Hand-over after the customer visit

The customer makes fittings for model gliders on its own lines: wing frames, arms and linkages. It wants a slim digital wing servo to sell with them, for ailerons and flaps in thin wings. The frames are already tooled, so the servo must drop in, centred and tested, with no adjusting on their line. Volume is 20,000 a year.

**Fit**
- It lies flat in a covered, dry bay. It may be 11.5 mm thick, 46 mm wide and 50 mm along the shaft, over everything but arm and lead.
- At most 25 g with its lead.
- Three 3 mm screws go in from the front: two 36 mm apart, the third 34.5 mm below their middle. The frame's face is 1.1 mm behind the servo's mid-plane.
- The shaft stands 8.5 mm to one side of that middle, with its tip 7.5 mm above the upper pair.
- Arms have the standard 5 mm, 25-tooth spline and an M2.5 screw.

**Work**
- Steady pushrod pull of 2 kg at 8 mm radius.
- At least 0.45 N m at stall, and 60° in 0.16 s unloaded, both at 6 V.
- 45° each way, on pulses of 1,000 to 2,000 µs.
- At most 1.5° of free play at the arm, because loose surfaces flutter.
- A hard landing sends 0.9 N m back through the arm, with 70 N sideways on the shaft 1 mm below its tip. Nothing should be damaged.
- Modellers turn the arm by hand when they fit it. That must do no harm.

**Supply**
- 4.8 to 6 V from the receiver, at most 7.2 W at 6 V.
- A 180 mm lead with the usual three-pole 2.54 mm servo plug, supply in the middle.

It is a mid-priced product. Buyers will pay for strength, but not for hand fitting.

---

**What the arm asks of the motor**

The steady load is 2 kg × 9.81 × 8 mm = 0.157 N m. I don't want a small brushed motor to hold more than a third of its stall torque for long, so stall should be near 0.5 N m.

The supply sets the winding: 6² / 7.2 W gives 5 ohm and 1.2 A stalled. A stock motor of 12 × 10 × 20 mm has that winding, with about 4 mN m at stall and 15,000 rpm. Sixty degrees in 0.16 s is 62.5 rpm, so the ratio may not pass 240. With five meshes at about 92 % each, 0.45 N m needs at least 171. I aim for the middle.

**A motor as thick as the case**

The motor is 10 mm across its flats. Two closed walls of 0.85 mm would make 11.7 mm, over the limit. So the motor shows through a 7.5 mm wide window in each broad face, and the case is 10.3 mm thick. That leaves the flats 0.15 mm below the surface at the lower seam, and still just under it at the motor's lower end, where the draft has thinned the case. The price is an open gap round the motor, which a dry bay allows.

**Five meshes between the frame's screws**

The shaft's place is given. With each compound gear on its own pin, the motor's axis would lie 4 × 4.8 + 5.5 = 24.7 mm from the output, at x = −16.2. The can would then reach to −22.2, past the frame screw at −18, and the case would grow by about 8 mm. So four compound gears share two pins, alternating between them, and the distance falls to 15.1 mm. The motor stands at −6.6 with its shaft up. The board and sensor fill the room beside it.

The teeth are 7:25, 7:25, 9:23, 8:23 and 11:24, which multiply to 204:1. That gives 0.004 × 204 × 0.92⁵ = 0.54 N m at stall and 440° a second. Every mesh has module 0.3, the finest hob we have.

The last mesh decides the material. In a hard landing it carries 0.9 N m / 3.77 mm = 239 N on a face of 2.5 mm. I estimate about 660 MPa at the root. Acetal is out by nearly ten times, and free-cutting brass would yield. All gears after the first mesh are therefore 16MnCr5, case hardened, and the three slowest meshes have a 25° pressure angle for a stouter root. The first wheel sees only about 4 N and stays brass, like the motor's pinion.

Each steel pinion is hobbed along its whole length. At one end the teeth are ground shorter and pressed into a matching toothed hole in the wheel. The teeth carry the torque, and the press only keeps the wheel in place.

**The output shaft**

Gear, stop tab and spline are one turned and hobbed piece. Its neck must pass a 7.76 mm wheel on the next pin, 5.5 mm away, so it is 3 mm thick and clears by 0.12 mm. The lower bearing is 2.5 × 6 × 1.8, which leaves a shoulder on that neck. The upper one is a plain bush of tin bronze, 5 × 8 × 2.

The upper bearing carries the most. The 70 N at the tip becomes 70 × 13.6 / 9.5 = 100 N there. The stalled tooth force adds up to 165 × 7.1 / 9.5 = 123 N. The two pull in different directions, so I expect about 190 N with the arm at neutral and up to 225 N at other angles. In the hard landing it can reach about 305 N. A ball bearing of this size has a static rating of about 120 N, so its races would dent, and a 9 mm one would make the case about 11 mm thick. The bronze bush keeps the case slim: between its chamfers, 305 N / (5 × 1.9 mm) is about 32 MPa, against some 120 that it bears at rest. At a friction of 0.15, my guess for greased bronze, it takes 0.15 × 225 N × 2.5 mm = 0.08 N m of the stall torque and leaves 0.46.

The bush has 0.01 mm of clearance on the shaft, and a no-go plug holds it to 0.02. A ball bearing would sit there with 0.005. Each 0.01 mm more adds 0.01 × 7.1 / 9.5 / (3.77 × cos 30°), or about 0.13°, of free play, so the bush costs 0.07° as drawn and 0.2° at its loosest.

The tab meets two ribs in the deck at 90° each way. The potentiometer under the shaft has 220° of travel, so turning by hand cannot drive it past its end. Its hollow shaft is pressed on a D-shaped tail, 0.02 mm tight, so it follows without play.

**Holding the centres in plastic**

At 20,000 a year the three case parts are moulded, in PA6-GF30. Side slides form the windows, whose edges lean too little for cavity and core to shut along them.

The last mesh wants its centres within 0.025 mm, and a mould holds about 0.1. So the bearing and bush seats are moulded with stock and finished in the same set-up as the dowel holes. Two 1 mm dowels register the deck on the top case. The one beside the output places it. The other stands in a slot and only stops it from turning, so the two cannot fight over their spacing.

The gears run on hardened needle rollers of 1.0 and 1.5 mm, pressed into brass bushes in the top case. The bushes spread the load on the nylon. We cannot grind so small a gear bore after hardening, so each finished gear is sorted with a go and a no-go plug. Without sorting, some gears would bind and others would add play.

**Electronics and lead**

The two-sided board stands beside the motor, with its tongue glued in the deck. It carries the controller, a 3.3 V regulator and a MOSFET bridge. The two high switches are interlocked, so no command can short the supply. Motor, potentiometer, lead and plug are bought. No wire crosses a moving joint. A rubber grommet grips the ribbon in the end wall.

**Built upside down**

1. The top case lies in a nest and takes its three bushes, pins and dowels, then the output shaft and gears 4 to 1, greased.
2. The deck comes down and finds the dowels before it meets a pin.
3. The sensor is turned until its flat meets the tail's, pressed on and screwed.
4. Motor and board go in with adhesive, and the five inner wires are soldered in the open. Centring, travel and current are tested here.
5. The bottom case slides over the tested unit, and four 1.4 × 22 screws from the top close all three parts. Each closed servo is then checked for free running, and its play is gauged at the arm.

For service the same four screws open the case, and the gears lift off their pins. Motor, deck and board are glued together and are changed as one.

**Against the brief**

- Thickness, width, height: met, at 10.3, 41.8 and 45 mm against 11.5, 46 and 50.
- Mass: 22 g by estimate against 25, to be weighed.
- Frame holes, spline and M2.5 thread: met. The lug holes are 3.2 mm, at 36 and 34.5 mm, and the lugs' backs 1.1 mm behind the mid-plane. The shaft is 8.5 mm aside, its tip 7.5 mm above the upper pair.
- Steady 2 kg: met on torque at 6 V while the arm holds still, 0.157 against 0.18 N m. When it moves against the pull, the bush carries 225 × 0.157 / 0.54 = 65 N and adds 0.15 × 65 N × 2.5 mm = 0.024 N m, which uses up that margin. At 4.8 V a third of the stall torque is only 0.14 N m, so the motor runs over my own limit, by a quarter when the arm moves. The pull takes about 0.35 A, or 0.6 W in the winding. The winding's temperature in a closed wing is to be worked out and tested.
- Stall torque and speed: 0.46 N m with the bronze bush, barely over the 0.45 asked, and 0.14 s for 60° by calculation. The mesh efficiency and the bush's friction are assumptions, so both are to be tested. The torque isn't shown, then: other tooth counts must raise the ratio to about 225, for 0.50 N m and 0.15 s.
- Travel: the stops leave room for 45° each way. Pulse response and centring are to be tested.
- Free play: missed at the worst tolerances, though I estimate 1.1° at the drawn sizes. All bores at the loose end of their band, the bush's among them, and the bearings' clearance make it 1.65°. Centres at the far edge of their zones open the last mesh by 0.0275 mm, which adds 2 × 0.0275 × tan 30° / 3.77, or about 0.5°. So the loosest servos would miss 1.5°; how many is to be measured. Before release, bore bands and centre zones must narrow until the worst sum passes. The same error the other way, slightly over the 0.025 mm that I want, could make the last mesh run tight, so each servo is also checked for free running. In that check its play at the arm is gauged too, and any servo over 1.5° is held back; the narrower bands will reject more gears and bushes, which adds to the cost. The gauge sees only new servos: each 0.01 mm that the bush wears adds another 0.13°, so its wear is to be tested.
- Hard landing: met at the upper bush by calculation, with 32 MPa on the bronze. The side lugs hold: the torque puts 0.9 N m / 36 mm = 25 N on each, and the side force up to 58 N more on the one by the shaft. On a 3 mm lever that gives about 40 MPa, or 60 at the notch of the root, against about 110 for moist PA6-GF30. The lower bearing misses: 276 × 2.4 / 9.5 + 70 × 4.1 / 9.5 = 100 N, against a static rating of about 70 N, so a stronger one or a bronze bush must replace it. Tooth flanks, gear pins and the 1 mm nylon wall beside the upper bush are to be worked out and tested.
- Turning by hand: the stops protect the sensor. The force that the nylon ribs stand is to be tested.
- Supply: 7.2 W stalled for the motor alone, with no margin for the electronics' 10 mA, so the controller must limit the current; to be measured. The regulator is meant for 4.8 to 6 V, and a dip at stall is to be tested.
- Lead and plug: met, with 180 mm from board to contacts, three poles at 2.54 mm and supply in the middle.
- Cost: not costed. No piece is hand fitted to another. Plug gauging and the finished seats are the items to watch.

design.py (build123d, millimetres) builds the pieces and their assembly, and ends with product, the parts list, where each made piece names the folder of its shop programs. Its other words: bodies: what moves as one, the first standing still; joins: how the copies of a body hold; joints: a tree, each at 0 in the pose drawn; stops: copies that meet at the end of a range; couples: gears, screws, belts and cables; cables: drawn only; order: each copy with the way it comes from, and how far; show: about six seconds of the product at work; stands: false if it is held, hung or bolted down; mounted: what a wall, door or bench holds; yearly: how many are made in a year; spec: the ratings, loads, sizes and flows of such a product; drives: what moves each axis; tools: tool points with their payload; tolerances: datums, sizes and fits that matter, by piece. Part 1 of 2:

FILE: design.py
"""Slim digital wing servo: 30 x 10 x 35 mm case, 204:1 metal gears, 4.8 to 6 V."""
import math
from collections import namedtuple

from build123d import *


# ---------------------------------------------------------------- case
# The three case parts share one datum: the middle of the case, at the tip of the bottom lug.
LENGTH, THICK, CORNER_R = 30.2, 10.3, 1.3  # at the lower seam, where the case is widest
DRAFT = 0.5
Z_BOTTOM, Z_LOW_SEAM, Z_HIGH_SEAM, Z_TOP = 6.5, 24.5, 33.5, 41.5
TOP_EDGE_R, BOTTOM_EDGE_R = 0.3, 0.5
WALL, FLOOR, RIB, INSIDE_R = 0.85, 1.0, 0.9, 0.3
LEAD_IN, FINE_LEAD_IN = 0.2, 0.1  # chamfers of seats and of pin holes
MOULD_PLAY = 0.1  # a side, at the moulded lips, pegs and guides
LIP, LIP_HIGH, LIP_LEAD = 0.85, 1.0, 6  # locating lips and their lead-in angle
SIDE_LIP_LONG, UPPER_LIP_X = 3.6, -8.3
DOWEL_X, DOWEL_D, DOWEL_LONG, DOWEL_OUT, DOWEL_BOSS = 13.8, 1, 6, 3.5, 2.1  # two dowels register the deck on the top case
SLOT_TRAVEL, SLOT_PLAY = 0.08, 0.03  # the dowel at the plain end stands in a slot of the deck: each way along the case, and across
PIN_POSITION, CORED_OVER = 0.035, 0.1  # the zone of each gear pin's seat, from the other dowel, and the band of the screws' holes
SEAT_POSITION = 0.02  # the zone of the seats of the output's bush and ball bearing, from the same dowel
DRILL_POINT, HOLE_OVER = 140, 0.2  # the drills' point angle, and how far a blind hole runs past its pin
LUG_SPAN, LUG_HIGH, LUG_THICK, LUG_R, LUG_ROOT_R, LUG_EDGE_R = 41.8, 7.7, 2.2, 1.8, 0.5, 0.25
LUG_PITCH, Z_SIDE_HOLES, Z_FOOT_HOLE, FOOT_WIDE = 36, 37.5, 3, 10
LUG_HOLE, LUG_SINK, FOOT_SINK = 3.2, 4.7, 4.3
WINDOW_WIDE, PANEL_WIDE, PANEL_DEEP = 7.5, 7.2, 0.05
SILL = 1.1  # the ledge under each window, just clear of the motor's cap
SCREW_X, SCREW_Y, SCREW_D, SCREW_HEAD_D, SCREW_HEAD_HIGH = 13.5, 3.5, 1.4, 2.7, 1.16
SCREW_DOME_R, SCREW_RIM_R = 0.75, 0.2
SCREW_LONG, SCREW_HOLE, SCREW_PILOT, PILOT_DEEP, SCREW_BOSS_R = 22, 1.6, 1.12, 7.2, 1.5
RECESS_R, RECESS_DEEP = 1.7, 1.4
LABEL_X, LABEL_LONG, LABEL_WIDE, LABEL_THICK, LABEL_R, LABEL_PLAY = -2.5, 15, 7.4, 0.1, 0.5, 0.1
SHAFT_HOLE = 5.5

# ---------------------------------------------------------------- motor
MOTOR_X, MOTOR_D, MOTOR_FLATS, MOTOR_LONG, Z_MOTOR = -6.6, 12, 10, 20, 30.3
CAP_HIGH, CAP_KEY, CAP_KEY_PLAY, CAN_EDGE_R, CAN_CORNER_R = 1, 1.5, 0.15, 0.5, 0.6
CAP_KEY_R, CAP_KEY_STEP = 0.25, (0.8, 0.4, 0.3)  # the step in the head of the key: wide, deep, high
CAN_RIB_PITCH, CAN_RIB_LONG, CAN_RIB_WIDE, CAN_RIB_DEEP, CAN_RIB_DOWN = 4.3, 6.4, 0.9, 0.3, 8.9
MOTOR_BOSS_D, MOTOR_BOSS_HIGH, MOTOR_SHAFT_D, MOTOR_SHAFT_OUT = 4, 0.6, 1, 2.5
MOTOR_PEG_R, MOTOR_PEG_ANGLE, MOTOR_PEG_D, MOTOR_PEG_HIGH = 4.2, 135, 1.1, 0.7  # two holes in its front face clock it
MOTOR_BORE, MOTOR_FRONT, MOTOR_TAB_Y, MOTOR_TAB = 8.2, 1.2, 3, (1.4, 0.3, 1.8)
POCKET_D, PASSAGE = 12.35, 3.9  # the can's pocket at the lower seam, and the opening on both sides of it
PILOT_PLAY = 0.05  # of the motor's boss and the sensor's bush in their bored seats
STRIP_THICK, STRIP_WIDE, STRIP_LONG = 0.08, 3.4, 16
VOLTS, MOTOR_OHMS, MOTOR_RPM, MOTOR_STALL, MESH_EFFICIENCY = 6, 5, 15000, 0.004, 0.92  # stall torque in N m

# ---------------------------------------------------------------- gear train
Gear = namedtuple("Gear", "teeth angle shift tip backlash")
MODULE = 0.3
FAST_ANGLE, SLOW_ANGLE, ROOT_ROUND = 20, 25, 0.06  # the three slow meshes carry the load, and have the stouter tooth
BACKLASH = 0.012  # taken off the teeth of each gear
CLOSE_BACKLASH, OUTPUT_BACKLASH = 0.005, 0.01  # less in the last mesh, whose play counts in full at the arm
MOTOR_PINION = Gear(7, FAST_ANGLE, 0.55, 2.92, BACKLASH)
FAST_WHEEL = Gear(25, FAST_ANGLE, -0.55, 7.76, BACKLASH)
WHEELS = {1: FAST_WHEEL, 2: FAST_WHEEL, 3: Gear(23, SLOW_ANGLE, -0.4, 7.26, BACKLASH), 4: Gear(23, SLOW_ANGLE, 0.08, 7.54, BACKLASH)}
PINIONS = {1: MOTOR_PINION, 2: Gear(9, SLOW_ANGLE, 0.4, 3.48, BACKLASH), 3: Gear(8, SLOW_ANGLE, 0.45, 3.18, BACKLASH),
           4: Gear(11, SLOW_ANGLE, 0.55, 4.18, CLOSE_BACKLASH)}
OUTPUT_GEAR = Gear(24, SLOW_ANGLE, 0.36, 7.98, OUTPUT_BACKLASH)
FACE = {1: 0.6, 2: 0.7, 3: 0.9, 4: 1.8, 5: 2.5}  # of the four wheels and the output gear
STUB = {1: 2.3, 2: 2.9, 3: 2.6, 4: 3.5}  # each pinion's teeth, shortened to this diameter, key its wheel
STUB_GRIP, STUB_ROOT_PLAY = 0.01, 0.06  # a wheel grips the ground tips only; the flanks slide and the roots are clear
SHAFT_GRIP, BORE_CHAMFER, WHEEL_LEAD_IN = 0.015, 0.05, 0.15  # the press of the motor's pinion, on the diameter, and the mouths
TAPER_LONG, TAPER_LEAD = 0.4, 0.15  # the leading end of the motor's pinion
# Two gears share each pin, so a wheel can near the one above it by 3 x END_PLAY, and wheel 2 nears wheel 3 by 4 x.
END_PLAY, GAP_UNDER = 0.03, {1: 0.15, 2: 0.2, 3: 0.25, 4: 0.2, 5: 0.15}  # at each thrust face, and under each wheel
# Such bores are honed after hardening; here every finished gear is sorted with a go and a no-go plug
PIN_PLAY, BORE_BAND = 0.01, (-0.006, 0.01)  # with the teeth's own play, the output has about 1 degree of backlash
CENTRES, LAST_CENTRES = 4.8, 5.5  # of the first four meshes, and of the last one with its profile shift
PIN_A_X = MOTOR_X + CENTRES
PIN_B_X = PIN_A_X + CENTRES
OUTPUT_X = PIN_B_X + LAST_CENTRES
PIN_A_D, PIN_A_LONG, PIN_B_D, PIN_B_LONG = 1.0, 9.8, 1.5, 11.8  # hardened needle rollers of the grade 0 to -0.002, pressed to the floor of the top case's bushes
BUSH_D, BUSH_B_LONG, BUSH_LEAD, BUSH_GRIP, PIN_GRIP = 2.1, 2.1, 0.2, 0.02, 0.01  # brass bushes spread the pins' load on the nylon
PIN_BOSS_D, PIN_A_CLEAR, PAD_B_BACK = 3.2, 0.1, 0.5  # pin A ends clear of the motor; the pad round pin B is cut back to pass wheel 1
GEAR_X = {1: PIN_A_X, 2: PIN_B_X, 3: PIN_A_X, 4: PIN_B_X}
GEAR_BORE = {n: (PIN_A_D if n % 2 else PIN_B_D) + PIN_PLAY for n in WHEELS}
Z_DECK = Z_MOTOR + FLOOR
Z_WHEEL = {n: Z_DECK + sum(GAP_UNDER[k] + FACE[k] for k in range(1, n)) + GAP_UNDER[n] for n in FACE}
COLLAR_HIGH, SHAFT_FLOAT = 0.1, 0.05  # the output shaft's end play lies between its collar and the upper bearing
Z_COLLAR = Z_WHEEL[5] + FACE[5] + COLLAR_HIGH
Z_UPPER_BEARING = Z_COLLAR + SHAFT_FLOAT
HUB_OUT, NOSE_WALL = 0.05, 0.3  # a plain nose under each wheel takes the thrust, and each bush stands out as far from its boss
NOSE_D = {n: GEAR_BORE[n] - PIN_PLAY + 2 * NOSE_WALL for n in WHEELS}
Z_HUB = {n: Z_WHEEL[n] - HUB_OUT for n in WHEELS}
Z_OVER_PINION = {1: Z_HUB[3], 2: Z_HUB[4], 3: Z_WHEEL[5], 4: Z_UPPER_BEARING - HUB_OUT}
PINION_LONG = {n: Z_OVER_PINION[n] - Z_HUB[n] - END_PLAY for n in WHEELS}
STUB_LONG = {n: FACE[n] + HUB_OUT for n in WHEELS}
MOTOR_PINION_LONG = 1.7  # pressed on flush with the shaft's end
RATIO = OUTPUT_GEAR.teeth / MOTOR_PINION.teeth * math.prod(WHEELS[n].teeth / PINIONS[n].teeth for n in WHEELS)

# ---------------------------------------------------------------- output
SPLINE_D, SPLINE_ROOT, SPLINE_TEETH, SPLINE_OUT, SPLINE_LONG = 4.9, 4.4, 25, 3.5, 4  # 5 mm 25T servo spline
SPLINE_LAND, SPLINE_GAP, SPLINE_CROWN_R, ARM_SINK = 0.22, 0.12, 0.5, 2.7
RUN_OUT_D, RUN_OUT_WIDE = 4.3, 0.4  # the groove under the spline, inside the case
ARM_THREAD, ARM_PITCH, ARM_DEEP, ARM_DRILLED = 2.5, 0.45, 4, 5.4  # M2.5 for the arm's screw
Bearing = namedtuple("Bearing", "bore outside wide")
# The upper one is a plain bush: a hard landing puts about 305 N on it, and a ball bearing of its size is rated for 120 N at rest.
UPPER_BEARING, LOWER_BEARING = Bearing(5, 8, 2), Bearing(2.5, 6, 1.8)  # tin bronze, and an open 682X
UPPER_PLAY, UPPER_BAND, UPPER_DRAG = 0.01, 0.01, 0.08  # the bush's clearance, how far its bore may run over, and its friction at stall in N m
JOURNAL_PLAY, SEAT_GRIP, RELIEF_D, RELIEF_DEEP = 0.005, 0.04, 6.8, 0.08
Z_LOWER_BEARING = Z_DECK - LOWER_BEARING.wide
NECK_D, COLLAR_D = 3, 5.7  # the neck passes the wheels on pin B
TAIL_D, TAIL_FLAT, TAIL_LONG, TAIL_GRIP = 2, 1.5, 2, 0.02  # the D-shaped tail is pressed into the sensor's hollow shaft
TAB_THICK, TAB_ROOT_R, Z_TAB = 2.2, 2.1, Z_WHEEL[1]  # the stop tab is what milling leaves of the gear's blank
STOP_RIB, STOP_RIB_Y, STOP_RIB_CLEAR = 2.8, 2.9, 0.15  # the two ribs that it meets
TRAVEL = 90  # to each stop; standard pulses command half of it
ARM_R = 8  # to the inner hole of the arm that the user fits

# ---------------------------------------------------------------- sensor, board, lead
POT_LONG, POT_WIDE, POT_HIGH, POT_R, Z_POT, POT_OHMS = 7, 6.4, 3, 1.2, 27.7, 5000
POT_BUSH_D, POT_BUSH_HIGH, POT_SHAFT_D, POT_DISC_D, POT_END_PLAY = 4.2, 1, 3.2, 5, 0.1
POT_EAR, POT_EAR_D, POT_EAR_THICK, POT_SCREW_LONG = (-5, -2.2), 2.4, 1, 4  # from the output's axis
POT_PIN_PITCH, POT_PIN_Y, POT_PIN = 1.9, -2.4, (0.7, 0.3, 1.4)
BAY_X = 0.4  # where the room beside the motor begins
BOARD_X, BOARD_Y, Z_BOARD = 0.6, 1.45, Z_BOTTOM + FLOOR + 2 * MOULD_PLAY  # lower left corner of its rear face
BOARD_WIDE, BOARD_HIGH, BOARD_THICK = 12.6, 16.6, 0.8
TONGUE_WIDE, TONGUE_TOP, TONGUE_R, POCKET_LEAD = 3.3, Z_POT - Z_BOARD, 0.5, 0.3  # the board's tongue stands in a pocket of the deck
TOE_X, TOE_HIGH, FUNNEL_HIGH, FUNNEL = (6, 11), 2.4, 1.2, 0.6  # two forks on the floor catch its lower edge
Z_LEAD, WIRE_D, WIRE_PITCH = 22, 1.2, 1.25
SENSOR_WIRE_D, MOTOR_WIRE_D = 0.6, 0.8
LEAD_PADS = [(9.7, Z_LEAD - Z_BOARD + k * WIRE_PITCH) for k in (1, 0, -1)]  # ground, supply, signal, on the board
SENSOR_PADS = [(OUTPUT_X - BOARD_X + k * POT_PIN_PITCH, 9.5) for k in (-1, 0, 1)]  # 3.3 V, wiper, ground
MOTOR_PADS = [(3.3, 4.85), (3.3, 3.05)]
GROMMET_HIGH, GROMMET_WIDE, GROMMET_FLANGE, GROMMET_OUT, GROMMET_R = 6.2, 3.8, 0.8, 2.8, 0.6
NOSE_ROOT, NOSE_TIP, NOSE_EDGE_R = (3.3, 5.4), (2.8, 4.8), 0.25
NOTCH_WIDE, NOTCH_HIGH, NOTCH_PLAY = 2.9, 5, 0.05  # its width at half height
NOTCH_LEAN = 3  # the mould shuts along the notch's edges, under the grommet's flange
NECK_SQUEEZE, RIBBON_SQUEEZE = 0.2, 0.2  # the notch presses the grommet, and that grips the lead
PLUG_LONG, PLUG_WIDE, PLUG_THICK, PLUG_PITCH, PLUG_KEY = 14, 7.9, 2.6, 2.54, 0.5  # UNI (JR) servo plug
CONTACT, CONTACT_IN, PLUG_PIN = (11, 1.7, 1.6), 2, 0.64
PLUG_X, LOOP_X, LOOP_R = 57, 99, 15

UP = (Align.CENTER, Align.CENTER, Align.MIN)
DOWN = (Align.CENTER, Align.CENTER, Align.MAX)
ALONG = (Align.MIN, Align.CENTER, Align.CENTER)
CORNERS = [(sx * SCREW_X, sy * SCREW_Y) for sx in (-1, 1) for sy in (-1, 1)]
SIDE_HOLES = [(-LUG_PITCH / 2, Z_SIDE_HOLES), (LUG_PITCH / 2, Z_SIDE_HOLES)]
POT_SCREW = (OUTPUT_X + POT_EAR[0], POT_EAR[1])
MID_WALL_X, MID_WALL_Y = LENGTH / 2 - WALL * 0.8, THICK / 2 - WALL * 0.8  # ribs and blocks end here, inside the walls
Z_MOTOR_END = Z_MOTOR - MOTOR_LONG
Z_SILL = Z_MOTOR_END - 2 * MOULD_PLAY
Z_SCREW_HEAD = Z_TOP - RECESS_DEEP
Z_ROOF = Z_TOP - FLOOR
Z_SHAFT_TOP = Z_TOP + SPLINE_OUT
Z_TAIL_STEP = Z_POT + POT_BUSH_HIGH + POT_END_PLAY
Z_TAIL = Z_TAIL_STEP - TAIL_LONG
Z_DOWEL = Z_HIGH_SEAM - DOWEL_OUT
Z_PIN_A, Z_PIN_B = Z_MOTOR + PIN_A_CLEAR, Z_OVER_PINION[4] + BUSH_B_LONG - PIN_B_LONG
# Each gear pin: x, diameter, and the height of its lower end, its lower and upper thrust faces, and its upper end.
Pin = namedtuple("Pin", "x d foot pad bush roof")
PIN_A = Pin(PIN_A_X, PIN_A_D, Z_PIN_A, Z_HUB[1] - END_PLAY, Z_OVER_PINION[3], Z_PIN_A + PIN_A_LONG)
PIN_B = Pin(PIN_B_X, PIN_B_D, Z_PIN_B, Z_HUB[2] - END_PLAY, Z_OVER_PINION[4], Z_PIN_B + PIN_B_LONG)


# ================================================================ sketches
def level(z):
    return Plane.XY.offset(z)


def lean(height):
    """How far a drafted wall leans in over that height."""
    return abs(height) * math.tan(math.radians(DRAFT))


def outline(z):
    """The case's outer section at height z."""
    inset = lean(z - Z_LOW_SEAM)
    return patch(inset - LENGTH / 2, LENGTH / 2 - inset, inset - THICK / 2, THICK / 2 - inset, CORNER_R - inset)


def inside(z):
    """Half length and half width of the room at height z."""
    inset = lean(z - Z_LOW_SEAM) + WALL
    return LENGTH / 2 - inset, THICK / 2 - inset


def room(z, start=-LENGTH):
    """The room between the walls and the four screw bosses at a seam, from x = start on."""
    half_x, half_y = inside(z)
    with BuildSketch(mode=Mode.PRIVATE) as sk:
        Rectangle(2 * half_x, 2 * half_y)
        with Locations(*[(x + math.copysign(SCREW_BOSS_R, x), y + math.copysign(SCREW_BOSS_R, y)) for x, y in CORNERS]):
            RectangleRounded(4 * SCREW_BOSS_R, 4 * SCREW_BOSS_R, SCREW_BOSS_R - INSIDE_R, mode=Mode.SUBTRACT)
        with Locations((start, 0)):
            Rectangle(LENGTH, 2 * THICK, align=(Align.MAX, Align.CENTER), mode=Mode.SUBTRACT)
        fillet([v for v in sk.vertices() if abs(abs(v.X) - half_x) < 1e-6 or abs(abs(v.Y) - half_y) < 1e-6], INSIDE_R + 0.15)
    return sk.sketch


def patch(x0, x1, y0, y1, corner_r=0.0):
    with BuildSketch(mode=Mode.PRIVATE) as sk:
        with Locations(((x0 + x1) / 2, (y0 + y1) / 2)):
            Rectangle(abs(x1 - x0), abs(y1 - y0))
        if corner_r:
            fillet(sk.vertices(), corner_r)
    return sk.sketch


def disc(x, y, d):
    with BuildSketch(mode=Mode.PRIVATE) as sk:
        with Locations((x, y)):
            Circle(d / 2)
    return sk.sketch


def across(x0, x1):
    """Plan of a rib or block from one broad wall to the other."""
    return patch(x0, x1, -MID_WALL_Y, MID_WALL_Y)


def drafted(sketch, z0, z1, mode=Mode.ADD, taper=DRAFT, end_r=0.0):
    """Extrudes a plan from z0 to z1, up or down, narrowing by the draft; end_r rounds its far end."""
    way = (0, 0, math.copysign(1, z1 - z0))
    with BuildPart(mode=Mode.PRIVATE) as prism:
        extrude(level(z0) * sketch, amount=abs(z1 - z0), dir=way)
        if taper:
            draft(prism.faces().filter_by(Axis.Z, reverse=True), Plane((0, 0, z0), z_dir=way), taper)
        if end_r:
            fillet(prism.faces().sort_by(Axis((0, 0, 0), way))[-1].edges(), end_r)
    return prism.part if mode == Mode.PRIVATE else add(prism.part, mode=mode)


def lug_roots():
    """Plan of the blends between the side lugs and the end walls."""
    end = inside(Z_TOP)[0] + WALL
    with BuildSketch(mode=Mode.PRIVATE) as sk:
        Rectangle(2 * (end + LUG_ROOT_R), LUG_THICK + 2 * LUG_ROOT_R)
        with GridLocations(2 * (end + LUG_ROOT_R), LUG_THICK + 2 * LUG_ROOT_R, 2, 2):
            Circle(LUG_ROOT_R, mode=Mode.SUBTRACT)
    return sk.sketch


def lug_hole(x, z, sink_d, reach=LUG_THICK):
    """A lug's hole with its 90 degree countersink toward the front."""
    face, sink = LUG_THICK / 2, (sink_d - LUG_HOLE) / 2
    with BuildPart(mode=Mode.PRIVATE) as hole:
        with BuildSketch(Plane.XY.offset(z)):
            Polygon((x, reach), (x, -reach), (x + sink_d / 2 + 0.1, -reach), (x + sink_d / 2 + 0.1, -face - 0.1),
                    (x + LUG_HOLE / 2, sink - face), (x + LUG_HOLE / 2, reach), align=None)
        revolve(axis=Axis((x, 0, z), (0, 1, 0)))
    return hole.part


def window(z_end):
    """The motor's window through both broad faces, from the lower seam to z_end."""
    return drafted(patch(MOTOR_X - WINDOW_WIDE / 2, MOTOR_X + WINDOW_WIDE / 2, -THICK, THICK), Z_LOW_SEAM, z_end, Mode.PRIVATE)


def cable_notch():
    half = (NOTCH_WIDE + NOTCH_HIGH * math.tan(math.radians(NOTCH_LEAN))) / 2
    return drafted(patch(SCREW_X, LENGTH / 2 + 2, -half, half), Z_LOW_SEAM, Z_LOW_SEAM - NOTCH_HIGH, Mode.PRIVATE, NOTCH_LEAN)


def tooth_angle(gear, radius):
    """Half the angle that a tooth spans at that radius, in degrees."""
    involute = lambda a: math.tan(a) - a
    pressure, pitch_r = math.radians(gear.angle), MODULE * gear.teeth / 2
    thick = MODULE * (math.pi / 2 + 2 * gear.shift * math.tan(pressure)) - gear.backlash
    return math.degrees(thick / (2 * pitch_r) + involute(pressure) - involute(math.acos(min(1, pitch_r * math.cos(pressure) / radius))))


def root_diameter(gear):
    return MODULE * (gear.teeth - 2.5 + 2 * gear.shift)


def polar(radius, angle):
    return radius * math.cos(math.radians(angle)), radius * math.sin(math.radians(angle))


def teeth(gear, tip=None, root_play=0.0):
    """Involute outline with a tooth on +x and full round roots, cut off at diameter tip; root_play adds to its root diameter."""
    root, top = (root_diameter(gear) + root_play) / 2, (tip or gear.tip) / 2
    base = MODULE * gear.teeth / 2 * math.cos(math.radians(gear.angle))
    low, pitch = root + ROOT_ROUND, 360 / gear.teeth
    start = max(low, base)
    radii = [start + (top - start) * f for f in (0, 0.1, 0.35, 0.65, 1)]
    flank = [(r, tooth_angle(gear, r)) for r in radii]
    foot, land = flank[0][1], flank[-1][1]
    with BuildSketch(mode=Mode.PRIVATE) as sk:
        with BuildLine():
            for at in (k * pitch for k in range(gear.teeth)):
                for side in (-1, 1):
                    if start > low:
                        Line(polar(low, at + side * foot), polar(start, at + side * foot))
                    Spline(*[polar(r, at + side * a) for r, a in flank])
                ThreePointArc(polar(top, at - land), polar(top, at), polar(top, at + land))
                ThreePointArc(polar(low, at + foot), polar(root, at + pitch / 2), polar(low, at + pitch - foot))
        make_face()
    return sk.sketch


def keyed_hole(n):
    """The hole of wheel n, on the stub of its pinion."""
    return teeth(PINIONS[n], STUB[n] - STUB_GRIP, STUB_ROOT_PLAY)


def tab_plan():
    """The output shaft's neck, with the stop tab toward +x."""
    with BuildSketch(mode=Mode.PRIVATE) as sk:
        Circle(NECK_D / 2)
        Rectangle(OUTPUT_GEAR.tip, TAB_THICK, align=ALONG[:2])
        fillet([v for v in sk.vertices() if 0 < v.X < NECK_D / 2], TAB_ROOT_R)
    return sk.sketch


def d_section(grip=0.0):
    """The 2 mm D of the sensor's hollow shaft, its flat toward +y."""
    return disc(0, 0, TAIL_D + grip) & patch(-TAIL_D, TAIL_D, -TAIL_D, TAIL_FLAT - (TAIL_D - grip) / 2)


def spline_corners():
    land, gap = math.degrees(SPLINE_LAND / SPLINE_D), math.degrees(SPLINE_GAP / SPLINE_ROOT)
    pitch = 360 / SPLINE_TEETH
    tooth = [(SPLINE_ROOT, gap - pitch / 2), (SPLINE_D, -land), (SPLINE_D, land), (SPLINE_ROOT, pitch / 2 - gap)]
    return [polar(d / 2, k * pitch + a) for k in range(SPLINE_TEETH) for d, a in tooth]


def turned(points, mode=Mode.ADD):
    """Revolves a half section of (diameter, z) corners about z."""
    with BuildSketch(Plane.XZ, mode=Mode.PRIVATE) as sk:
        Polygon(*[(d / 2, z) for d, z in points], align=None)
    return revolve(sk.sketch, Axis.Z, mode=mode)


def point_long(d):
    """Length of a drill's point."""
    return d / 2 / math.tan(math.radians(DRILL_POINT / 2))


def bore(x, y, d, z0, z1, lead=0.0, drilled=False):
    """A round hole from its mouth at z0 to z1, with a lead-in chamfer; a drilled one ends in the drill's point."""
    way = math.copysign(1, z1 - z0)
    mouth = [(d + 2 * lead, z0), (d, z0 + way * lead)] if lead else [(d, z0)]
    add(Pos(x, y) * turned([(0, z0), *mouth, (d, z1), (0, z1 + way * drilled * point_long(d))], Mode.PRIVATE), mode=Mode.SUBTRACT)


def dowel_boss(side, reach):
    """Plan of a dowel's boss, out to x = reach in the end wall."""
    return patch(side * (DOWEL_X - DOWEL_BOSS / 2), side * reach, -DOWEL_BOSS / 2, DOWEL_BOSS / 2)


def dowel_slot():
    """Opens the deck's dowel hole at the plain end to a slot along the case, with its lead-in."""
    wide = DOWEL_D + SLOT_PLAY
    for grow, floor, taper in ((0, Z_DOWEL - HOLE_OVER, 0), (2 * LEAD_IN, Z_HIGH_SEAM - LEAD_IN, 45)):
        with BuildSketch(mode=Mode.PRIVATE) as sk:
            with Locations((-DOWEL_X, 0)):
                SlotCenterToCenter(2 * SLOT_TRAVEL, wide + grow)
        drafted(sk.sketch, Z_HIGH_SEAM, floor, Mode.SUBTRACT, taper)


def screw_recesses():
    """Cuts the recesses of the four screw heads, open to both sides of each corner."""
    for x, y in CORNERS:
        dx, dy = math.copysign(RECESS_R, x), math.copysign(RECESS_R, y)
        drafted(patch(x - dx, x + 3 * dx, y - dy, y + 3 * dy, RECESS_R), Z_TOP, Z_SCREW_HEAD, Mode.SUBTRACT)


# ================================================================ case
# The last mesh wants its centres within 0.025, and the mould holds 0.1. So seats and thrust faces are moulded with
# stock on them, and finished with the pin and dowel holes in one set-up for each case
def make_top_case(stock=0.0):
    seat_top = Z_UPPER_BEARING + UPPER_BEARING.wide
    with BuildPart() as part:
        drafted(outline(Z_HIGH_SEAM), Z_HIGH_SEAM, Z_TOP)
        screw_recesses()  # the top's rounded edge runs round them
        fillet(part.faces().sort_by(Axis.Z)[-1].edges(), TOP_EDGE_R)
        with BuildPart() as lugs:
            with BuildSketch(Plane.XZ):
                with Locations((0, Z_SIDE_HOLES)):
                    RectangleRounded(LUG_SPAN, LUG_HIGH, LUG_R)
            extrude(amount=LUG_THICK / 2, both=True)
            fillet(lugs.faces().filter_by(Axis.Y).edges(), LUG_EDGE_R)
        extrude(level(Z_SIDE_HOLES) * lug_roots(), amount=LUG_HIGH / 2 - TOP_EDGE_R, both=True)
        for x, z in SIDE_HOLES:
            add(lug_hole(x, z, LUG_SINK), mode=Mode.SUBTRACT)
        # gear room, bearing block, and the floor of the screw recesses at the plain end
        drafted(room(Z_HIGH_SEAM), Z_HIGH_SEAM, Z_ROOF, Mode.SUBTRACT, end_r=INSIDE_R)
        drafted(disc(OUTPUT_X, 0, UPPER_BEARING.outside + 2 * WALL), Z_ROOF + INSIDE_R, Z_UPPER_BEARING)
        drafted(across(OUTPUT_X - LOWER_BEARING.outside / 2, MID_WALL_X), Z_ROOF, Z_UPPER_BEARING)
        drafted(across(-MID_WALL_X, RECESS_R + WALL - SCREW_X), Z_ROOF, Z_SCREW_HEAD - WALL)
        screw_recesses()  # and on through these blocks
        # ribbed bosses of the two pin bushes, and the dowels' bosses
        for pin in (PIN_A, PIN_B):
            face = pin.bush + HUB_OUT
            drafted(disc(pin.x, 0, BUSH_D + 2 * WALL), Z_ROOF, face)
            drafted(across(pin.x - RIB / 2, pin.x + RIB / 2), Z_ROOF, face + INSIDE_R)
            bore(pin.x, 0, BUSH_D - BUSH_GRIP - 2 * stock, face, pin.roof - stock)
        for side in (-1, 1):
            drafted(dowel_boss(side, MID_WALL_X), Z_SCREW_HEAD - WALL, Z_HIGH_SEAM)
            if not stock:
                bore(side * DOWEL_X, 0, DOWEL_D, Z_HIGH_SEAM, Z_DOWEL + DOWEL_LONG, LEAD_IN, drilled=True)
        # seat of the upper bush; the relief in its floor holds grease
        bore(OUTPUT_X, 0, UPPER_BEARING.outside - SEAT_GRIP - 2 * stock, Z_UPPER_BEARING, seat_top - stock, FINE_LEAD_IN + stock)
        bore(OUTPUT_X, 0, RELIEF_D, seat_top - stock, seat_top + RELIEF_DEEP)
        bore(OUTPUT_X, 0, SHAFT_HOLE, Z_TOP, seat_top)
        for x, y in CORNERS:
            bore(x, y, SCREW_HOLE, Z_SCREW_HEAD, Z_HIGH_SEAM)
        # the label's field
        with BuildSketch(level(Z_TOP)):
            with Locations((LABEL_X, 0)):
                RectangleRounded(LABEL_LONG + 2 * LABEL_PLAY, LABEL_WIDE + 2 * LABEL_PLAY, LABEL_R + LABEL_PLAY)
        extrude(amount=-LABEL_THICK / 2, mode=Mode.SUBTRACT)
    return part.part


def motor_bay(z_end, z_room):
    """Cuts the motor's pocket and windows to z_end, and the rooms beside it to z_room, from the lower seam."""
    drafted(disc(MOTOR_X, 0, POCKET_D), Z_LOW_SEAM, z_end, Mode.SUBTRACT)
    drafted(room(Z_LOW_SEAM, BAY_X), Z_LOW_SEAM, z_room, Mode.SUBTRACT, end_r=INSIDE_R / 1.5)
    drafted(patch(-inside(Z_LOW_SEAM)[0], BAY_X + RIB, -PASSAGE / 2, PASSAGE / 2, INSIDE_R + 0.15), Z_LOW_SEAM, z_room, Mode.SUBTRACT, end_r=INSIDE_R / 1.5)
    add(window(z_end), mode=Mode.SUBTRACT)


def lip(wall, middle, long, z_root, z_seam):
    """A locating lip inside the wall that faces (1, 0), (0, -1) and so on: a pad up to the seam, and a tapered tongue beyond it."""
    half_x, half_y = inside(z_seam)
    way, face = sum(wall), (half_x if wall[0] else half_y) - MOULD_PLAY

    def plan(start, end, half):
        out, along = (way * start, way * end), (middle - half, middle + half)
        return patch(*out, *along) if wall[0] else patch(*along, *out)

    gain = lean(z_seam - z_root)
    drafted(plan(face - LIP - gain, face + WALL / 2, long / 2 + gain), z_root, z_seam)
    drafted(plan(face - LIP, face, long / 2), z_seam, z_seam + math.copysign(LIP_HIGH, z_seam - z_root), taper=LIP_LEAD)


def tongue_plan(grow):
    """Plan of the board's tongue, larger all round by grow."""
    return patch(BOARD_X - grow, BOARD_X + TONGUE_WIDE + grow, BOARD_Y - BOARD_THICK - grow, BOARD_Y + grow)


def make_middle_case(stock=0.0):
    ring_d, web = LOWER_BEARING.outside + 2 * RIB, SIDE_LIP_LONG / 2 + INSIDE_R
    with BuildPart() as part:
        drafted(outline(Z_LOW_SEAM), Z_LOW_SEAM, Z_HIGH_SEAM)
        motor_bay(Z_MOTOR, Z_MOTOR)
        drafted(room(Z_HIGH_SEAM), Z_HIGH_SEAM, Z_DECK, Mode.SUBTRACT, end_r=INSIDE_R)
        # the lower bearing's housing, under the deck and tied to both walls
        drafted(disc(OUTPUT_X, 0, ring_d), Z_MOTOR, Z_POT)
        drafted(across(OUTPUT_X - web, OUTPUT_X + web), Z_MOTOR, Z_POT)
        drafted(patch(OUTPUT_X, DOWEL_X, -DOWEL_BOSS / 2, DOWEL_BOSS / 2), Z_MOTOR, Z_DOWEL - HOLE_OVER - FLOOR)
        # under the deck: bosses of pin B and of the sensor's screw, and the motor's pegs
        drafted(disc(PIN_B_X, 0, PIN_BOSS_D), Z_MOTOR, Z_POT)
        drafted(patch(POT_SCREW[0] - SCREW_BOSS_R, OUTPUT_X - web + INSIDE_R, -MID_WALL_Y, 0), Z_MOTOR, Z_POT)
        drafted(patch(PIN_B_X, OUTPUT_X - web, -RIB, RIB), Z_MOTOR, Z_POT)
        for angle in (MOTOR_PEG_ANGLE, MOTOR_PEG_ANGLE + 180):
            x, y = polar(MOTOR_PEG_R, angle)
            drafted(disc(MOTOR_X + x, y, MOTOR_PEG_D), Z_MOTOR, Z_MOTOR - MOTOR_PEG_HIGH, taper=LIP_LEAD)
        # the pocket that carries the board
        drafted(tongue_plan(MOULD_PLAY + WALL), Z_MOTOR, Z_LOW_SEAM)
        drafted(tongue_plan(MOULD_PLAY), Z_LOW_SEAM, Z_BOARD + TONGUE_TOP, Mode.SUBTRACT)
        drafted(tongue_plan(MOULD_PLAY + POCKET_LEAD), Z_LOW_SEAM, Z_LOW_SEAM + 2 * POCKET_LEAD, Mode.SUBTRACT, taper=30)
        # on the deck: thrust pads of gears 1 and 2
        drafted(disc(PIN_A_X, 0, PIN_BOSS_D), Z_DECK, PIN_A.pad + stock)
        drafted(disc(PIN_B_X, 0, PIN_BOSS_D) & across(PIN_B_X - PAD_B_BACK, OUTPUT_X), Z_DECK, PIN_B.pad + stock)
        # the stop ribs, hollowed round the wheels on pin B
        face = OUTPUT_X - TAB_THICK / 2
        for side in (-1, 1):
            for z0, z1, y_wall in ((Z_DECK, Z_HIGH_SEAM, MID_WALL_Y), (Z_HIGH_SEAM, Z_HIGH_SEAM + LIP_HIGH, inside(Z_HIGH_SEAM)[1] - MOULD_PLAY)):
                inset = lean(z0 - Z_DECK)
                rib = patch(face - STOP_RIB + inset, face - inset, side * (STOP_RIB_Y + inset), side * y_wall)
                drafted(rib - disc(PIN_B_X, 0, FAST_WHEEL.tip + 2 * (STOP_RIB_CLEAR + inset)), z0, z1)
        # the dowels' bosses, over and under the deck, and lips that hold the walls flush
        for side in (-1, 1):
            drafted(dowel_boss(side, MID_WALL_X), Z_DECK, Z_HIGH_SEAM)
            drafted(dowel_boss(side, MID_WALL_X), Z_MOTOR, Z_DOWEL - HOLE_OVER - FLOOR)
            lip((0, side), UPPER_LIP_X, SIDE_LIP_LONG, Z_DECK, Z_HIGH_SEAM)
            lip((0, side), OUTPUT_X, SIDE_LIP_LONG, Z_POT, Z_LOW_SEAM)
        lip((-1, 0), 0, PASSAGE - 2 * RIB, Z_MOTOR, Z_LOW_SEAM)
        # seats and holes
        bore(MOTOR_X, 0, MOTOR_BOSS_D + PILOT_PLAY - 2 * stock, Z_MOTOR, Z_DECK, LEAD_IN + stock)
        bore(OUTPUT_X, 0, LOWER_BEARING.outside - SEAT_GRIP - 2 * stock, Z_DECK, Z_LOWER_BEARING + stock, FINE_LEAD_IN + stock)
        bore(OUTPUT_X, 0, POT_BUSH_D + PILOT_PLAY - 2 * stock, Z_POT, Z_LOWER_BEARING + stock, LEAD_IN + stock)
        if not stock:
            bore(PIN_A.x, 0, PIN_A.d, PIN_A.pad, Z_MOTOR, FINE_LEAD_IN)
            bore(PIN_B.x, 0, PIN_B.d, PIN_B.pad, PIN_B.foot - HOLE_OVER, LEAD_IN, drilled=True)
            for side in (-1, 1):
                bore(side * DOWEL_X, 0, DOWEL_D, Z_HIGH_SEAM, Z_DOWEL - HOLE_OVER, LEAD_IN, drilled=True)
            dowel_slot()
        bore(*POT_SCREW, SCREW_PILOT, Z_POT, Z_DECK, LEAD_IN)
        for x, y in CORNERS:
            bore(x, y, SCREW_HOLE, Z_HIGH_SEAM, Z_LOW_SEAM, FINE_LEAD_IN)
    return part.part


def make_bottom_case():
    half_y, z_floor = THICK / 2 - SILL, Z_BOTTOM + FLOOR
    with BuildPart() as part:
        drafted(outline(Z_LOW_SEAM), Z_LOW_SEAM, Z_BOTTOM, end_r=BOTTOM_EDGE_R)
        drafted(patch(-FOOT_WIDE / 2, FOOT_WIDE / 2, -LUG_THICK / 2, LUG_THICK / 2), Z_BOTTOM, 0)
        fillet(part.edges().filter_by(Axis.Y).group_by(Axis.Z)[0], LUG_R)
        cheeks = part.faces().filter_by(GeomType.PLANE).filter_by(lambda f: f.center().Z < Z_BOTTOM - 1 and abs(f.normal_at().Y) > 0.9)
        fillet(cheeks.edges().filter_by(lambda e: e.center().Z < Z_BOTTOM - 1), LUG_EDGE_R)
        add(lug_hole(0, Z_FOOT_HOLE, FOOT_SINK), mode=Mode.SUBTRACT)
        motor_bay(Z_SILL, z_floor)
        add(cable_notch(), mode=Mode.SUBTRACT)
        # shallow panels under the windows
        face = THICK / 2 - lean(Z_LOW_SEAM - Z_SILL) - PANEL_DEEP
        for side in (-1, 1):
            drafted(patch(MOTOR_X - PANEL_WIDE / 2, MOTOR_X + PANEL_WIDE / 2, side * face, side * THICK), Z_SILL, Z_BOTTOM, Mode.SUBTRACT, -DRAFT)
        # room for the motor's terminals, between the two sills
        drafted(patch(MOTOR_X - MOTOR_D / 2 + INSIDE_R, MOTOR_X + MOTOR_D / 2 - INSIDE_R, -half_y, half_y, half_y - INSIDE_R), Z_SILL, z_floor, Mode.SUBTRACT, end_r=INSIDE_R)
        # forks with a funnel for the board's lower edge
        front, rear, z_fork = BOARD_Y - BOARD_THICK - MOULD_PLAY, BOARD_Y + MOULD_PLAY, z_floor + TOE_HIGH
        for x in TOE_X:
            drafted(patch(x - RIB / 2, x + RIB / 2, front - FUNNEL - WALL, rear + FUNNEL + WALL), z_floor, z_fork)
            with BuildSketch(Plane.YZ.offset(x)):
                throat = lean(TOE_HIGH)
                Polygon((front, z_floor), (rear, z_floor), (rear + throat, z_fork - FUNNEL_HIGH), (rear + FUNNEL, z_fork),
                        (front - FUNNEL, z_fork), (front - throat, z_fork - FUNNEL_HIGH), align=None)
            extrude(amount=RIB, both=True, mode=Mode.SUBTRACT)
        # the screws' pilot holes; below them the bosses are cored from the underside
        for x, y in CORNERS:
            bore(x, y, SCREW_PILOT, Z_LOW_SEAM, Z_LOW_SEAM - PILOT_DEEP, LEAD_IN)
            drafted(disc(x, y, SCREW_D), Z_BOTTOM, Z_LOW_SEAM - PILOT_DEEP - FLOOR, Mode.SUBTRACT)
    return part.part


def make_label():
    with BuildPart() as part:
        with BuildSketch():
            RectangleRounded(LABEL_LONG, LABEL_WIDE, LABEL_R)
        extrude(amount=LABEL_THICK)
    return part.part


def ribbon_slot():
    with BuildSketch(mode=Mode.PRIVATE) as sk:
        SlotCenterToCenter(2 * WIRE_PITCH, WIRE_D - RIBBON_SQUEEZE, rotation=90)
    return sk.sketch


def make_grommet():
    """Along z from the outer face of the case's end wall; x is across the case."""
    neck = WALL + NOTCH_PLAY
    with BuildPart() as part:
        with BuildSketch():
            RectangleRounded(GROMMET_WIDE, GROMMET_HIGH, GROMMET_R)
        extrude(amount=GROMMET_FLANGE)
        for z, size in ((GROMMET_FLANGE, NOSE_ROOT), (GROMMET_OUT, NOSE_TIP)):
            with BuildSketch(level(z)):
                RectangleRounded(*size, GROMMET_R)
        loft()
        fillet(part.faces().sort_by(Axis.Z)[-1].edges(), NOSE_EDGE_R)
        # neck and inner flange
        with BuildSketch():
            RectangleRounded(NOTCH_WIDE + NECK_SQUEEZE, NOTCH_HIGH + NECK_SQUEEZE, NOSE_EDGE_R)
        extrude(amount=-neck)
        with BuildSketch(level(-neck)):
            RectangleRounded(GROMMET_WIDE, GROMMET_HIGH, GROMMET_R)
        extrude(amount=-GROMMET_FLANGE)
        extrude(ribbon_slot(), amount=GROMMET_OUT, both=True, mode=Mode.SUBTRACT)
    return part.part


# ================================================================ gears
def make_motor_pinion():
    tip, long = MOTOR_PINION.tip, MOTOR_PINION_LONG
    with BuildPart() as part:
        extrude(teeth(MOTOR_PINION), amount=long)
        turned([(tip - 2 * TAPER_LEAD, long), (tip + 2 * TAPER_LEAD, long), (tip + 2 * TAPER_LEAD, long - 2 * TAPER_LONG)], Mode.SUBTRACT)
        bore(0, 0, MOTOR_SHAFT_D - SHAFT_GRIP, 0, long, BORE_CHAMFER)
    return part.part


def wheel_mouth(n):
    """Diameter of the countersink that leads the stub into wheel n."""
    return root_diameter(PINIONS[n]) + STUB_ROOT_PLAY + 2 * WHEEL_LEAD_IN


def wheel(n):
    with BuildPart() as part:
        extrude(teeth(WHEELS[n]), amount=FACE[n])
        extrude(keyed_hole(n), amount=FACE[n], mode=Mode.SUBTRACT)
        turned([(0, FACE[n]), (wheel_mouth(n), FACE[n]), (0, FACE[n] - wheel_mouth(n) / 2)], Mode.SUBTRACT)
    return part.part


def pinion(n):
    with BuildPart() as part:
        extrude(teeth(PINIONS[n]), amount=PINION_LONG[n])
        turned([(NOSE_D[n], 0), (2 * STUB[n], 0), (2 * STUB[n], STUB_LONG[n]), (STUB[n], STUB_LONG[n]), (STUB[n], HUB_OUT + FINE_LEAD_IN),
                (NOSE_D[n], HUB_OUT)], Mode.SUBTRACT)
        bore(0, 0, GEAR_BORE[n], 0, PINION_LONG[n], BORE_CHAMFER)
    return part.part


def pin_bush(pin):
    """z = 0 is its thrust face; the tapered end leads into the top case."""
    long = pin.roof - pin.bush
    with BuildPart() as part:
        turned([(0, 0), (BUSH_D, 0), (BUSH_D, long - BUSH_LEAD), (BUSH_D - 2 * FINE_LEAD_IN, long), (0, long)])
        bore(0, 0, pin.d - PIN_GRIP, 0, long, BORE_CHAMFER)
    return part.part


def make_pin_bush_a():
    return pin_bush(PIN_A)


def make_pin_bush_b():
    return pin_bush(PIN_B)


def make_upper_bush():
    """The output shaft's upper bearing, chamfered at both ends."""
    inner, outer, long = UPPER_BEARING
    with BuildPart() as part:
        turned([(inner + 2 * BORE_CHAMFER, 0), (outer - 2 * FINE_LEAD_IN, 0), (outer, FINE_LEAD_IN), (outer, long - FINE_LEAD_IN),
                (outer - 2 * FINE_LEAD_IN, long), (inner + 2 * BORE_CHAMFER, long), (inner, long - BORE_CHAMFER), (inner, BORE_CHAMFER)])
    return part.part


def make_wheel_1():
    return wheel(1)


def make_wheel_2():
    return wheel(2)


def make_wheel_3():
    return wheel(3)


def make_wheel_4():
    return wheel(4)


def make_pinion_1():
    return pinion(1)


def make_pinion_2():
    return pinion(2)


def make_pinion_3():
    return pinion(3)


def make_pinion_4():
    return pinion(4)


def make_output_shaft():
    """Tail, stop tab, gear and spline in one piece; z = 0 is the end of the tail."""
    z = lambda height: height - Z_TAIL
    tail, lower, upper = TAIL_D + TAIL_GRIP, LOWER_BEARING.bore - JOURNAL_PLAY, UPPER_BEARING.bore - UPPER_PLAY
    gear_foot, run_out, top = z(Z_WHEEL[5]), z(Z_SHAFT_TOP - SPLINE_LONG), z(Z_SHAFT_TOP)
    gear_top, spline_foot, core = gear_foot + FACE[5], run_out + RUN_OUT_WIDE, ARM_THREAD - ARM_PITCH
    with BuildPart() as part:
        turned([(0, 0), (tail - 2 * LEAD_IN, 0), (tail, LEAD_IN), (tail, TAIL_LONG), (lower - 2 * FINE_LEAD_IN, TAIL_LONG), (lower, TAIL_LONG + LEAD_IN),
                (lower, z(Z_DECK)), (NECK_D, z(Z_DECK)), (NECK_D, z(Z_TAB)), (0, z(Z_TAB))])
        extrude(patch(-TAIL_D, TAIL_D, TAIL_FLAT - (TAIL_D - TAIL_GRIP) / 2, TAIL_D), amount=TAIL_LONG, mode=Mode.SUBTRACT)
        gear = teeth(OUTPUT_GEAR)
        extrude(level(z(Z_TAB)) * (gear & tab_plan()), amount=Z_WHEEL[5] - Z_TAB, dir=(0, 0, 1))
        extrude(level(gear_foot) * gear, amount=FACE[5])
        turned([(0, gear_top), (COLLAR_D, gear_top), (COLLAR_D, z(Z_COLLAR)), (upper, z(Z_COLLAR)), (upper, run_out - FINE_LEAD_IN), (SPLINE_D, run_out),
                (RUN_OUT_D, run_out), (RUN_OUT_D, spline_foot), (0, spline_foot)])
        with BuildPart():
            drafted(disc(0, 0, SPLINE_D), spline_foot, top, taper=0, end_r=SPLINE_CROWN_R)
            with BuildSketch(level(spline_foot)):
                Polygon(*spline_corners(), align=None)
            extrude(amount=top - spline_foot, mode=Mode.INTERSECT)
        turned([(0, top), (ARM_SINK, top), (ARM_THREAD, top - (ARM_SINK - ARM_THREAD) / 2), (ARM_THREAD, top - ARM_DEEP), (core, top - ARM_DEEP),
                (core, top - ARM_DRILLED), (0, top - ARM_DRILLED - point_long(core))], Mode.SUBTRACT)
    return part.part


# ================================================================ bought parts
def motor_section():
    with BuildSketch(mode=Mode.PRIVATE) as sk:
        Circle(MOTOR_D / 2)
        Rectangle(2 * MOTOR_D, MOTOR_FLATS, mode=Mode.INTERSECT)
        fillet([v for v in sk.vertices() if abs(v.Y) > 1], CAN_CORNER_R)
    return sk.sketch


def cap_keys(play):
    """The end cap's key in each flat of the can."""
    with BuildPart(mode=Mode.PRIVATE) as keys:
        with BuildSketch(Plane.XZ):
            with Locations((0, CAP_HIGH - MOTOR_LONG)):
                RectangleRounded(CAP_KEY - play, 2 * CAP_KEY - 2 * play, CAP_KEY_R)
        extrude(amount=MOTOR_FLATS / 2 - play, both=True)
    return keys.part


def make_motor_can():
    """Can with its magnets and front bush; z = 0 is the front face."""
    with BuildPart() as part:
        drafted(motor_section(), CAP_HIGH - MOTOR_LONG, 0, taper=0, end_r=CAN_EDGE_R)
        add(cap_keys(0), mode=Mode.SUBTRACT)
        fillet(part.edges().filter_by(Axis.Y).filter_by(lambda e: abs(e.center().X) < CAP_KEY).group_by(Axis.Z)[0], CAP_KEY_R)
        # two pressed ribs, round in section, in each flat
        with BuildPart(mode=Mode.PRIVATE) as rib:
            with BuildSketch(Plane.XZ):
                SlotOverall(CAN_RIB_LONG, CAN_RIB_WIDE, rotation=90)
                split(bisect_by=Plane.YZ)
            revolve(axis=Axis.Z)
        with Locations((0, 0, -CAN_RIB_DOWN)), GridLocations(CAN_RIB_PITCH, MOTOR_FLATS + CAN_RIB_WIDE - 2 * CAN_RIB_DEEP, 2, 2):
            add(rib.part, mode=Mode.SUBTRACT)
        # front boss, bore between the magnets, and locating holes
        Cylinder(MOTOR_BOSS_D / 2, MOTOR_BOSS_HIGH, align=UP)
        bore(0, 0, MOTOR_BORE, -MOTOR_LONG, -MOTOR_FRONT)
        bore(0, 0, MOTOR_SHAFT_D + PILOT_PLAY, MOTOR_BOSS_HIGH, -MOTOR_FRONT)
        for angle in (MOTOR_PEG_ANGLE, MOTOR_PEG_ANGLE + 180):
            bore(*polar(MOTOR_PEG_R, angle), MOTOR_PEG_D + 2 * MOULD_PLAY, 0, -MOTOR_PEG_HIGH - LEAD_IN)
    return part.part


def make_motor_cap():
    with BuildPart() as part:
        extrude(level(-MOTOR_LONG) * motor_section(), amount=CAP_HIGH)
        add(cap_keys(CAP_KEY_PLAY))
        split(bisect_by=level(-MOTOR_LONG))
        with Locations((0, 0, CAP_HIGH + CAP_KEY - CAP_KEY_PLAY - MOTOR_LONG)), GridLocations(0, MOTOR_FLATS - CAP_KEY_STEP[1], 1, 2):
            Box(*CAP_KEY_STEP, align=DOWN, mode=Mode.SUBTRACT)
        # spigot, rear bush and the two solder tabs
        with Locations((0, 0, -MOTOR_LONG)):
            Cylinder(MOTOR_BORE / 2, CAP_HIGH + CAP_KEY, align=UP)
            Cylinder(MOTOR_BOSS_D / 2, MOTOR_BOSS_HIGH, align=DOWN)
            with Locations((0, -MOTOR_TAB_Y), (0, MOTOR_TAB_Y)):
                Box(*MOTOR_TAB, align=DOWN)
        bore(0, 0, MOTOR_SHAFT_D + PILOT_PLAY, CAP_HIGH + CAP_KEY - MOTOR_LONG, -MOTOR_LONG)
    return part.part

def make_motor_rotor():
    """Shaft, commutator and wound three-pole armature."""
    commutator, winding, core, slot, play = 2.2, 6.4, MOTOR_BORE - 0.5, 0.9, 0.05
    rear, front = CAP_HIGH + CAP_KEY - MOTOR_LONG + play, -MOTOR_FRONT - play
    with BuildPart() as part:
        with Locations((0, 0, MOTOR_SHAFT_OUT)):
            Cylinder(MOTOR_SHAFT_D / 2, MOTOR_SHAFT_OUT + MOTOR_LONG - play, align=DOWN)
        chamfer(part.edges().sort_by(Axis.Z)[-1], FINE_LEAD_IN)
        for d, z0, z1 in ((commutator, rear, front), (winding, -15, -2), (core, -13.5, -3.5)):
            extrude(level(z0) * disc(0, 0, d), amount=z1 - z0)
        with PolarLocations(MOTOR_BORE / 2, 3):
            Box(MOTOR_BORE / 2, slot, MOTOR_LONG, align=DOWN, mode=Mode.SUBTRACT)
    return part.part


def make_insulating_strip():
    """Tape on the side of the can that faces the board."""
    with BuildPart() as part:
        with BuildSketch():
            Circle(MOTOR_D / 2 + STRIP_THICK)
            Circle(MOTOR_D / 2, mode=Mode.SUBTRACT)
            Rectangle(MOTOR_D, STRIP_WIDE, align=ALONG[:2], mode=Mode.INTERSECT)
        extrude(amount=STRIP_LONG)
    return part.part


def make_pot_body():
    """Housing with pilot bush, screw ear and three solder pins; z = 0 is its mounting face."""
    with BuildPart() as part:
        with BuildSketch():
            RectangleRounded(POT_LONG, POT_WIDE, POT_R)
        extrude(amount=-POT_HIGH)
        with BuildSketch():
            with Locations((POT_EAR[0] + POT_EAR_D / 2, POT_EAR[1])):
                SlotCenterToCenter(POT_EAR_D, POT_EAR_D)
        extrude(amount=-POT_EAR_THICK)
        Cylinder(POT_BUSH_D / 2, POT_BUSH_HIGH, align=UP)
        with Locations((0, POT_PIN_Y, -POT_HIGH)):
            with GridLocations(POT_PIN_PITCH, 0, 3, 1):
                Box(*POT_PIN, align=DOWN)
        bore(*POT_EAR, SCREW_HOLE, 0, -POT_EAR_THICK)
        bore(0, 0, POT_SHAFT_D + PILOT_PLAY, POT_BUSH_HIGH, -POT_HIGH)
        bore(0, 0, POT_DISC_D + 2 * POT_END_PLAY, POT_END_PLAY - POT_HIGH / 3, -POT_END_PLAY - 2 * POT_HIGH / 3)
    return part.part


def make_pot_shaft():
    """Hollow acetal shaft with the wiper's disc. It is pushed onto the output's tail by its open upper end."""
    top = Z_TAIL_STEP - Z_POT
    with BuildPart() as part:
        extrude(level(-POT_HIGH) * disc(0, 0, POT_SHAFT_D), amount=POT_HIGH + top)
        extrude(level(-2 * POT_HIGH / 3) * disc(0, 0, POT_DISC_D), amount=POT_HIGH / 3)
        extrude(level(-POT_HIGH) * d_section(), amount=POT_HIGH + top, mode=Mode.SUBTRACT)
        chamfer(part.faces().sort_by(Axis.Z)[-1].inner_wires()[0].edges(), FINE_LEAD_IN)
    return part.part


def inner_ring(size):
    step = (size.outside - size.bore) / 4
    with BuildPart() as part:
        turned([(size.bore + 0.16, 0), (size.bore + step, 0), (size.bore + step, size.wide), (size.bore + 0.16, size.wide), (size.bore, size.wide - 0.08), (size.bore, 0.08)])
    return part.part


def outer_ring(size):
    step = (size.outside - size.bore) / 4
    gap, rim = size.bore + step + 0.04, size.outside - step
    with BuildPart() as part:
        turned([(gap, 0.15), (rim, 0.15), (rim, 0), (size.outside - 0.16, 0), (size.outside, 0.08), (size.outside, size.wide - 0.08),
                (size.outside - 0.16, size.wide), (rim, size.wide), (rim, size.wide - 0.15), (gap, size.wide - 0.15)])
    return part.part


def make_lower_inner_ring():
    return inner_ring(LOWER_BEARING)


def make_lower_outer_ring():
    return outer_ring(LOWER_BEARING)


def needle(d, long):
    with BuildPart() as part:
        Cylinder(d / 2, long, align=UP)
        chamfer(part.edges().filter_by(GeomType.CIRCLE), d / 10)
    return part.part


def make_pin_a():
    return needle(PIN_A_D, PIN_A_LONG)


def make_pin_b():
    return needle(PIN_B_D, PIN_B_LONG)


def make_dowel():
    return needle(DOWEL_D, DOWEL_LONG)


def tapping_screw(long):
    """Pan head with a cross recess."""
    with BuildPart() as part:
        Cylinder(SCREW_HEAD_D / 2, SCREW_HEAD_HIGH, align=UP)
        fillet(part.edges().sort_by(Axis.Z)[-1], SCREW_DOME_R)
        fillet(part.edges().sort_by(Axis.Z)[0], SCREW_RIM_R)
        turned([(0, 0), (SCREW_D, 0), (SCREW_D, 1.12 - long), (0.3, -long), (0, -long)])
        for turn in (20, 110):
            with BuildSketch(Plane.XZ.rotated((0, 0, turn))):
                Polygon((-0.85, SCREW_HEAD_HIGH), (-0.25, 0.3), (0.25, 0.3), (0.85, SCREW_HEAD_HIGH), align=None)
            extrude(amount=0.18, both=True, mode=Mode.SUBTRACT)
    return part.part


def make_case_screw():
    return tapping_screw(SCREW_LONG)


def make_sensor_screw():
    return tapping_screw(POT_SCREW_LONG)


def make_board():
    """The bare board, underside at z = 0."""
    with BuildPart() as part:
        with BuildSketch() as plan:
            Rectangle(BOARD_WIDE, BOARD_HIGH, align=Align.MIN)
            Rectangle(TONGUE_WIDE, TONGUE_TOP, align=Align.MIN)
            fillet(plan.vertices().sort_by_distance((TONGUE_WIDE, BOARD_HIGH))[0], TONGUE_R)
        extrude(amount=BOARD_THICK)
    return part.part


def make_plug_housing():
    """Along x from the wire end; the two bevels are its key, and each contact latches in a window."""
    mouth, latch, latch_x = 0.9, (3, 1.5, PLUG_THICK), 8.5
    with BuildPart() as part:
        Box(PLUG_LONG, PLUG_WIDE, PLUG_THICK, align=ALONG)
        chamfer(part.edges().filter_by(Axis.X).group_by(Axis.Z)[0], PLUG_KEY)
        with GridLocations(0, PLUG_PITCH, 1, 3):
            Box(CONTACT_IN + CONTACT[0], *CONTACT[1:], align=ALONG, mode=Mode.SUBTRACT)
            Box(PLUG_LONG, mouth, mouth, align=ALONG, mode=Mode.SUBTRACT)
            with Locations((latch_x, 0, 0)):
                Box(*latch, align=UP, mode=Mode.SUBTRACT)
    return part.part


def make_plug_contact():
    """Crimp socket for a 0.64 mm square pin."""
    crimp = 4
    with BuildPart() as part:
        Box(*CONTACT, align=ALONG)
        with Locations((crimp, 0, 0)):
            Box(CONTACT[0], PLUG_PIN, PLUG_PIN, align=ALONG, mode=Mode.SUBTRACT)
    return part.part


# ================================================================ assembly
def meshing(gear, x, other, other_x, other_angle):
    """The angle at which a gear's teeth stand in the gaps of its mate, both on the line y = 0."""
    toward, back = (0, 180) if x < other_x else (180, 0)
    return toward + (180 - other.teeth * (other_angle - back)) / gear.teeth


GEAR_ANGLE = {4: meshing(PINIONS[4], GEAR_X[4], OUTPUT_GEAR, OUTPUT_X, 0)}
for stage in (3, 2, 1):
    GEAR_ANGLE[stage] = meshing(PINIONS[stage], GEAR_X[stage], WHEELS[stage + 1], GEAR_X[stage + 1], GEAR_ANGLE[stage + 1])
MOTOR_ANGLE = meshing(MOTOR_PINION, MOTOR_X, WHEELS[1], GEAR_X[1], GEAR_ANGLE[1])

if __name__ == "__main__":
    gear_at = {n: Location((GEAR_X[n], 0, Z_HUB[n]), (0, 0, GEAR_ANGLE[n])) for n in WHEELS}
    seated = Location((0, 0, HUB_OUT))
    case_screw, dowel, contact = make_case_screw(), make_dowel(), make_plug_contact()
    plug_at = Location((PLUG_X, 0, PLUG_THICK / 2), (0, 0, 180))
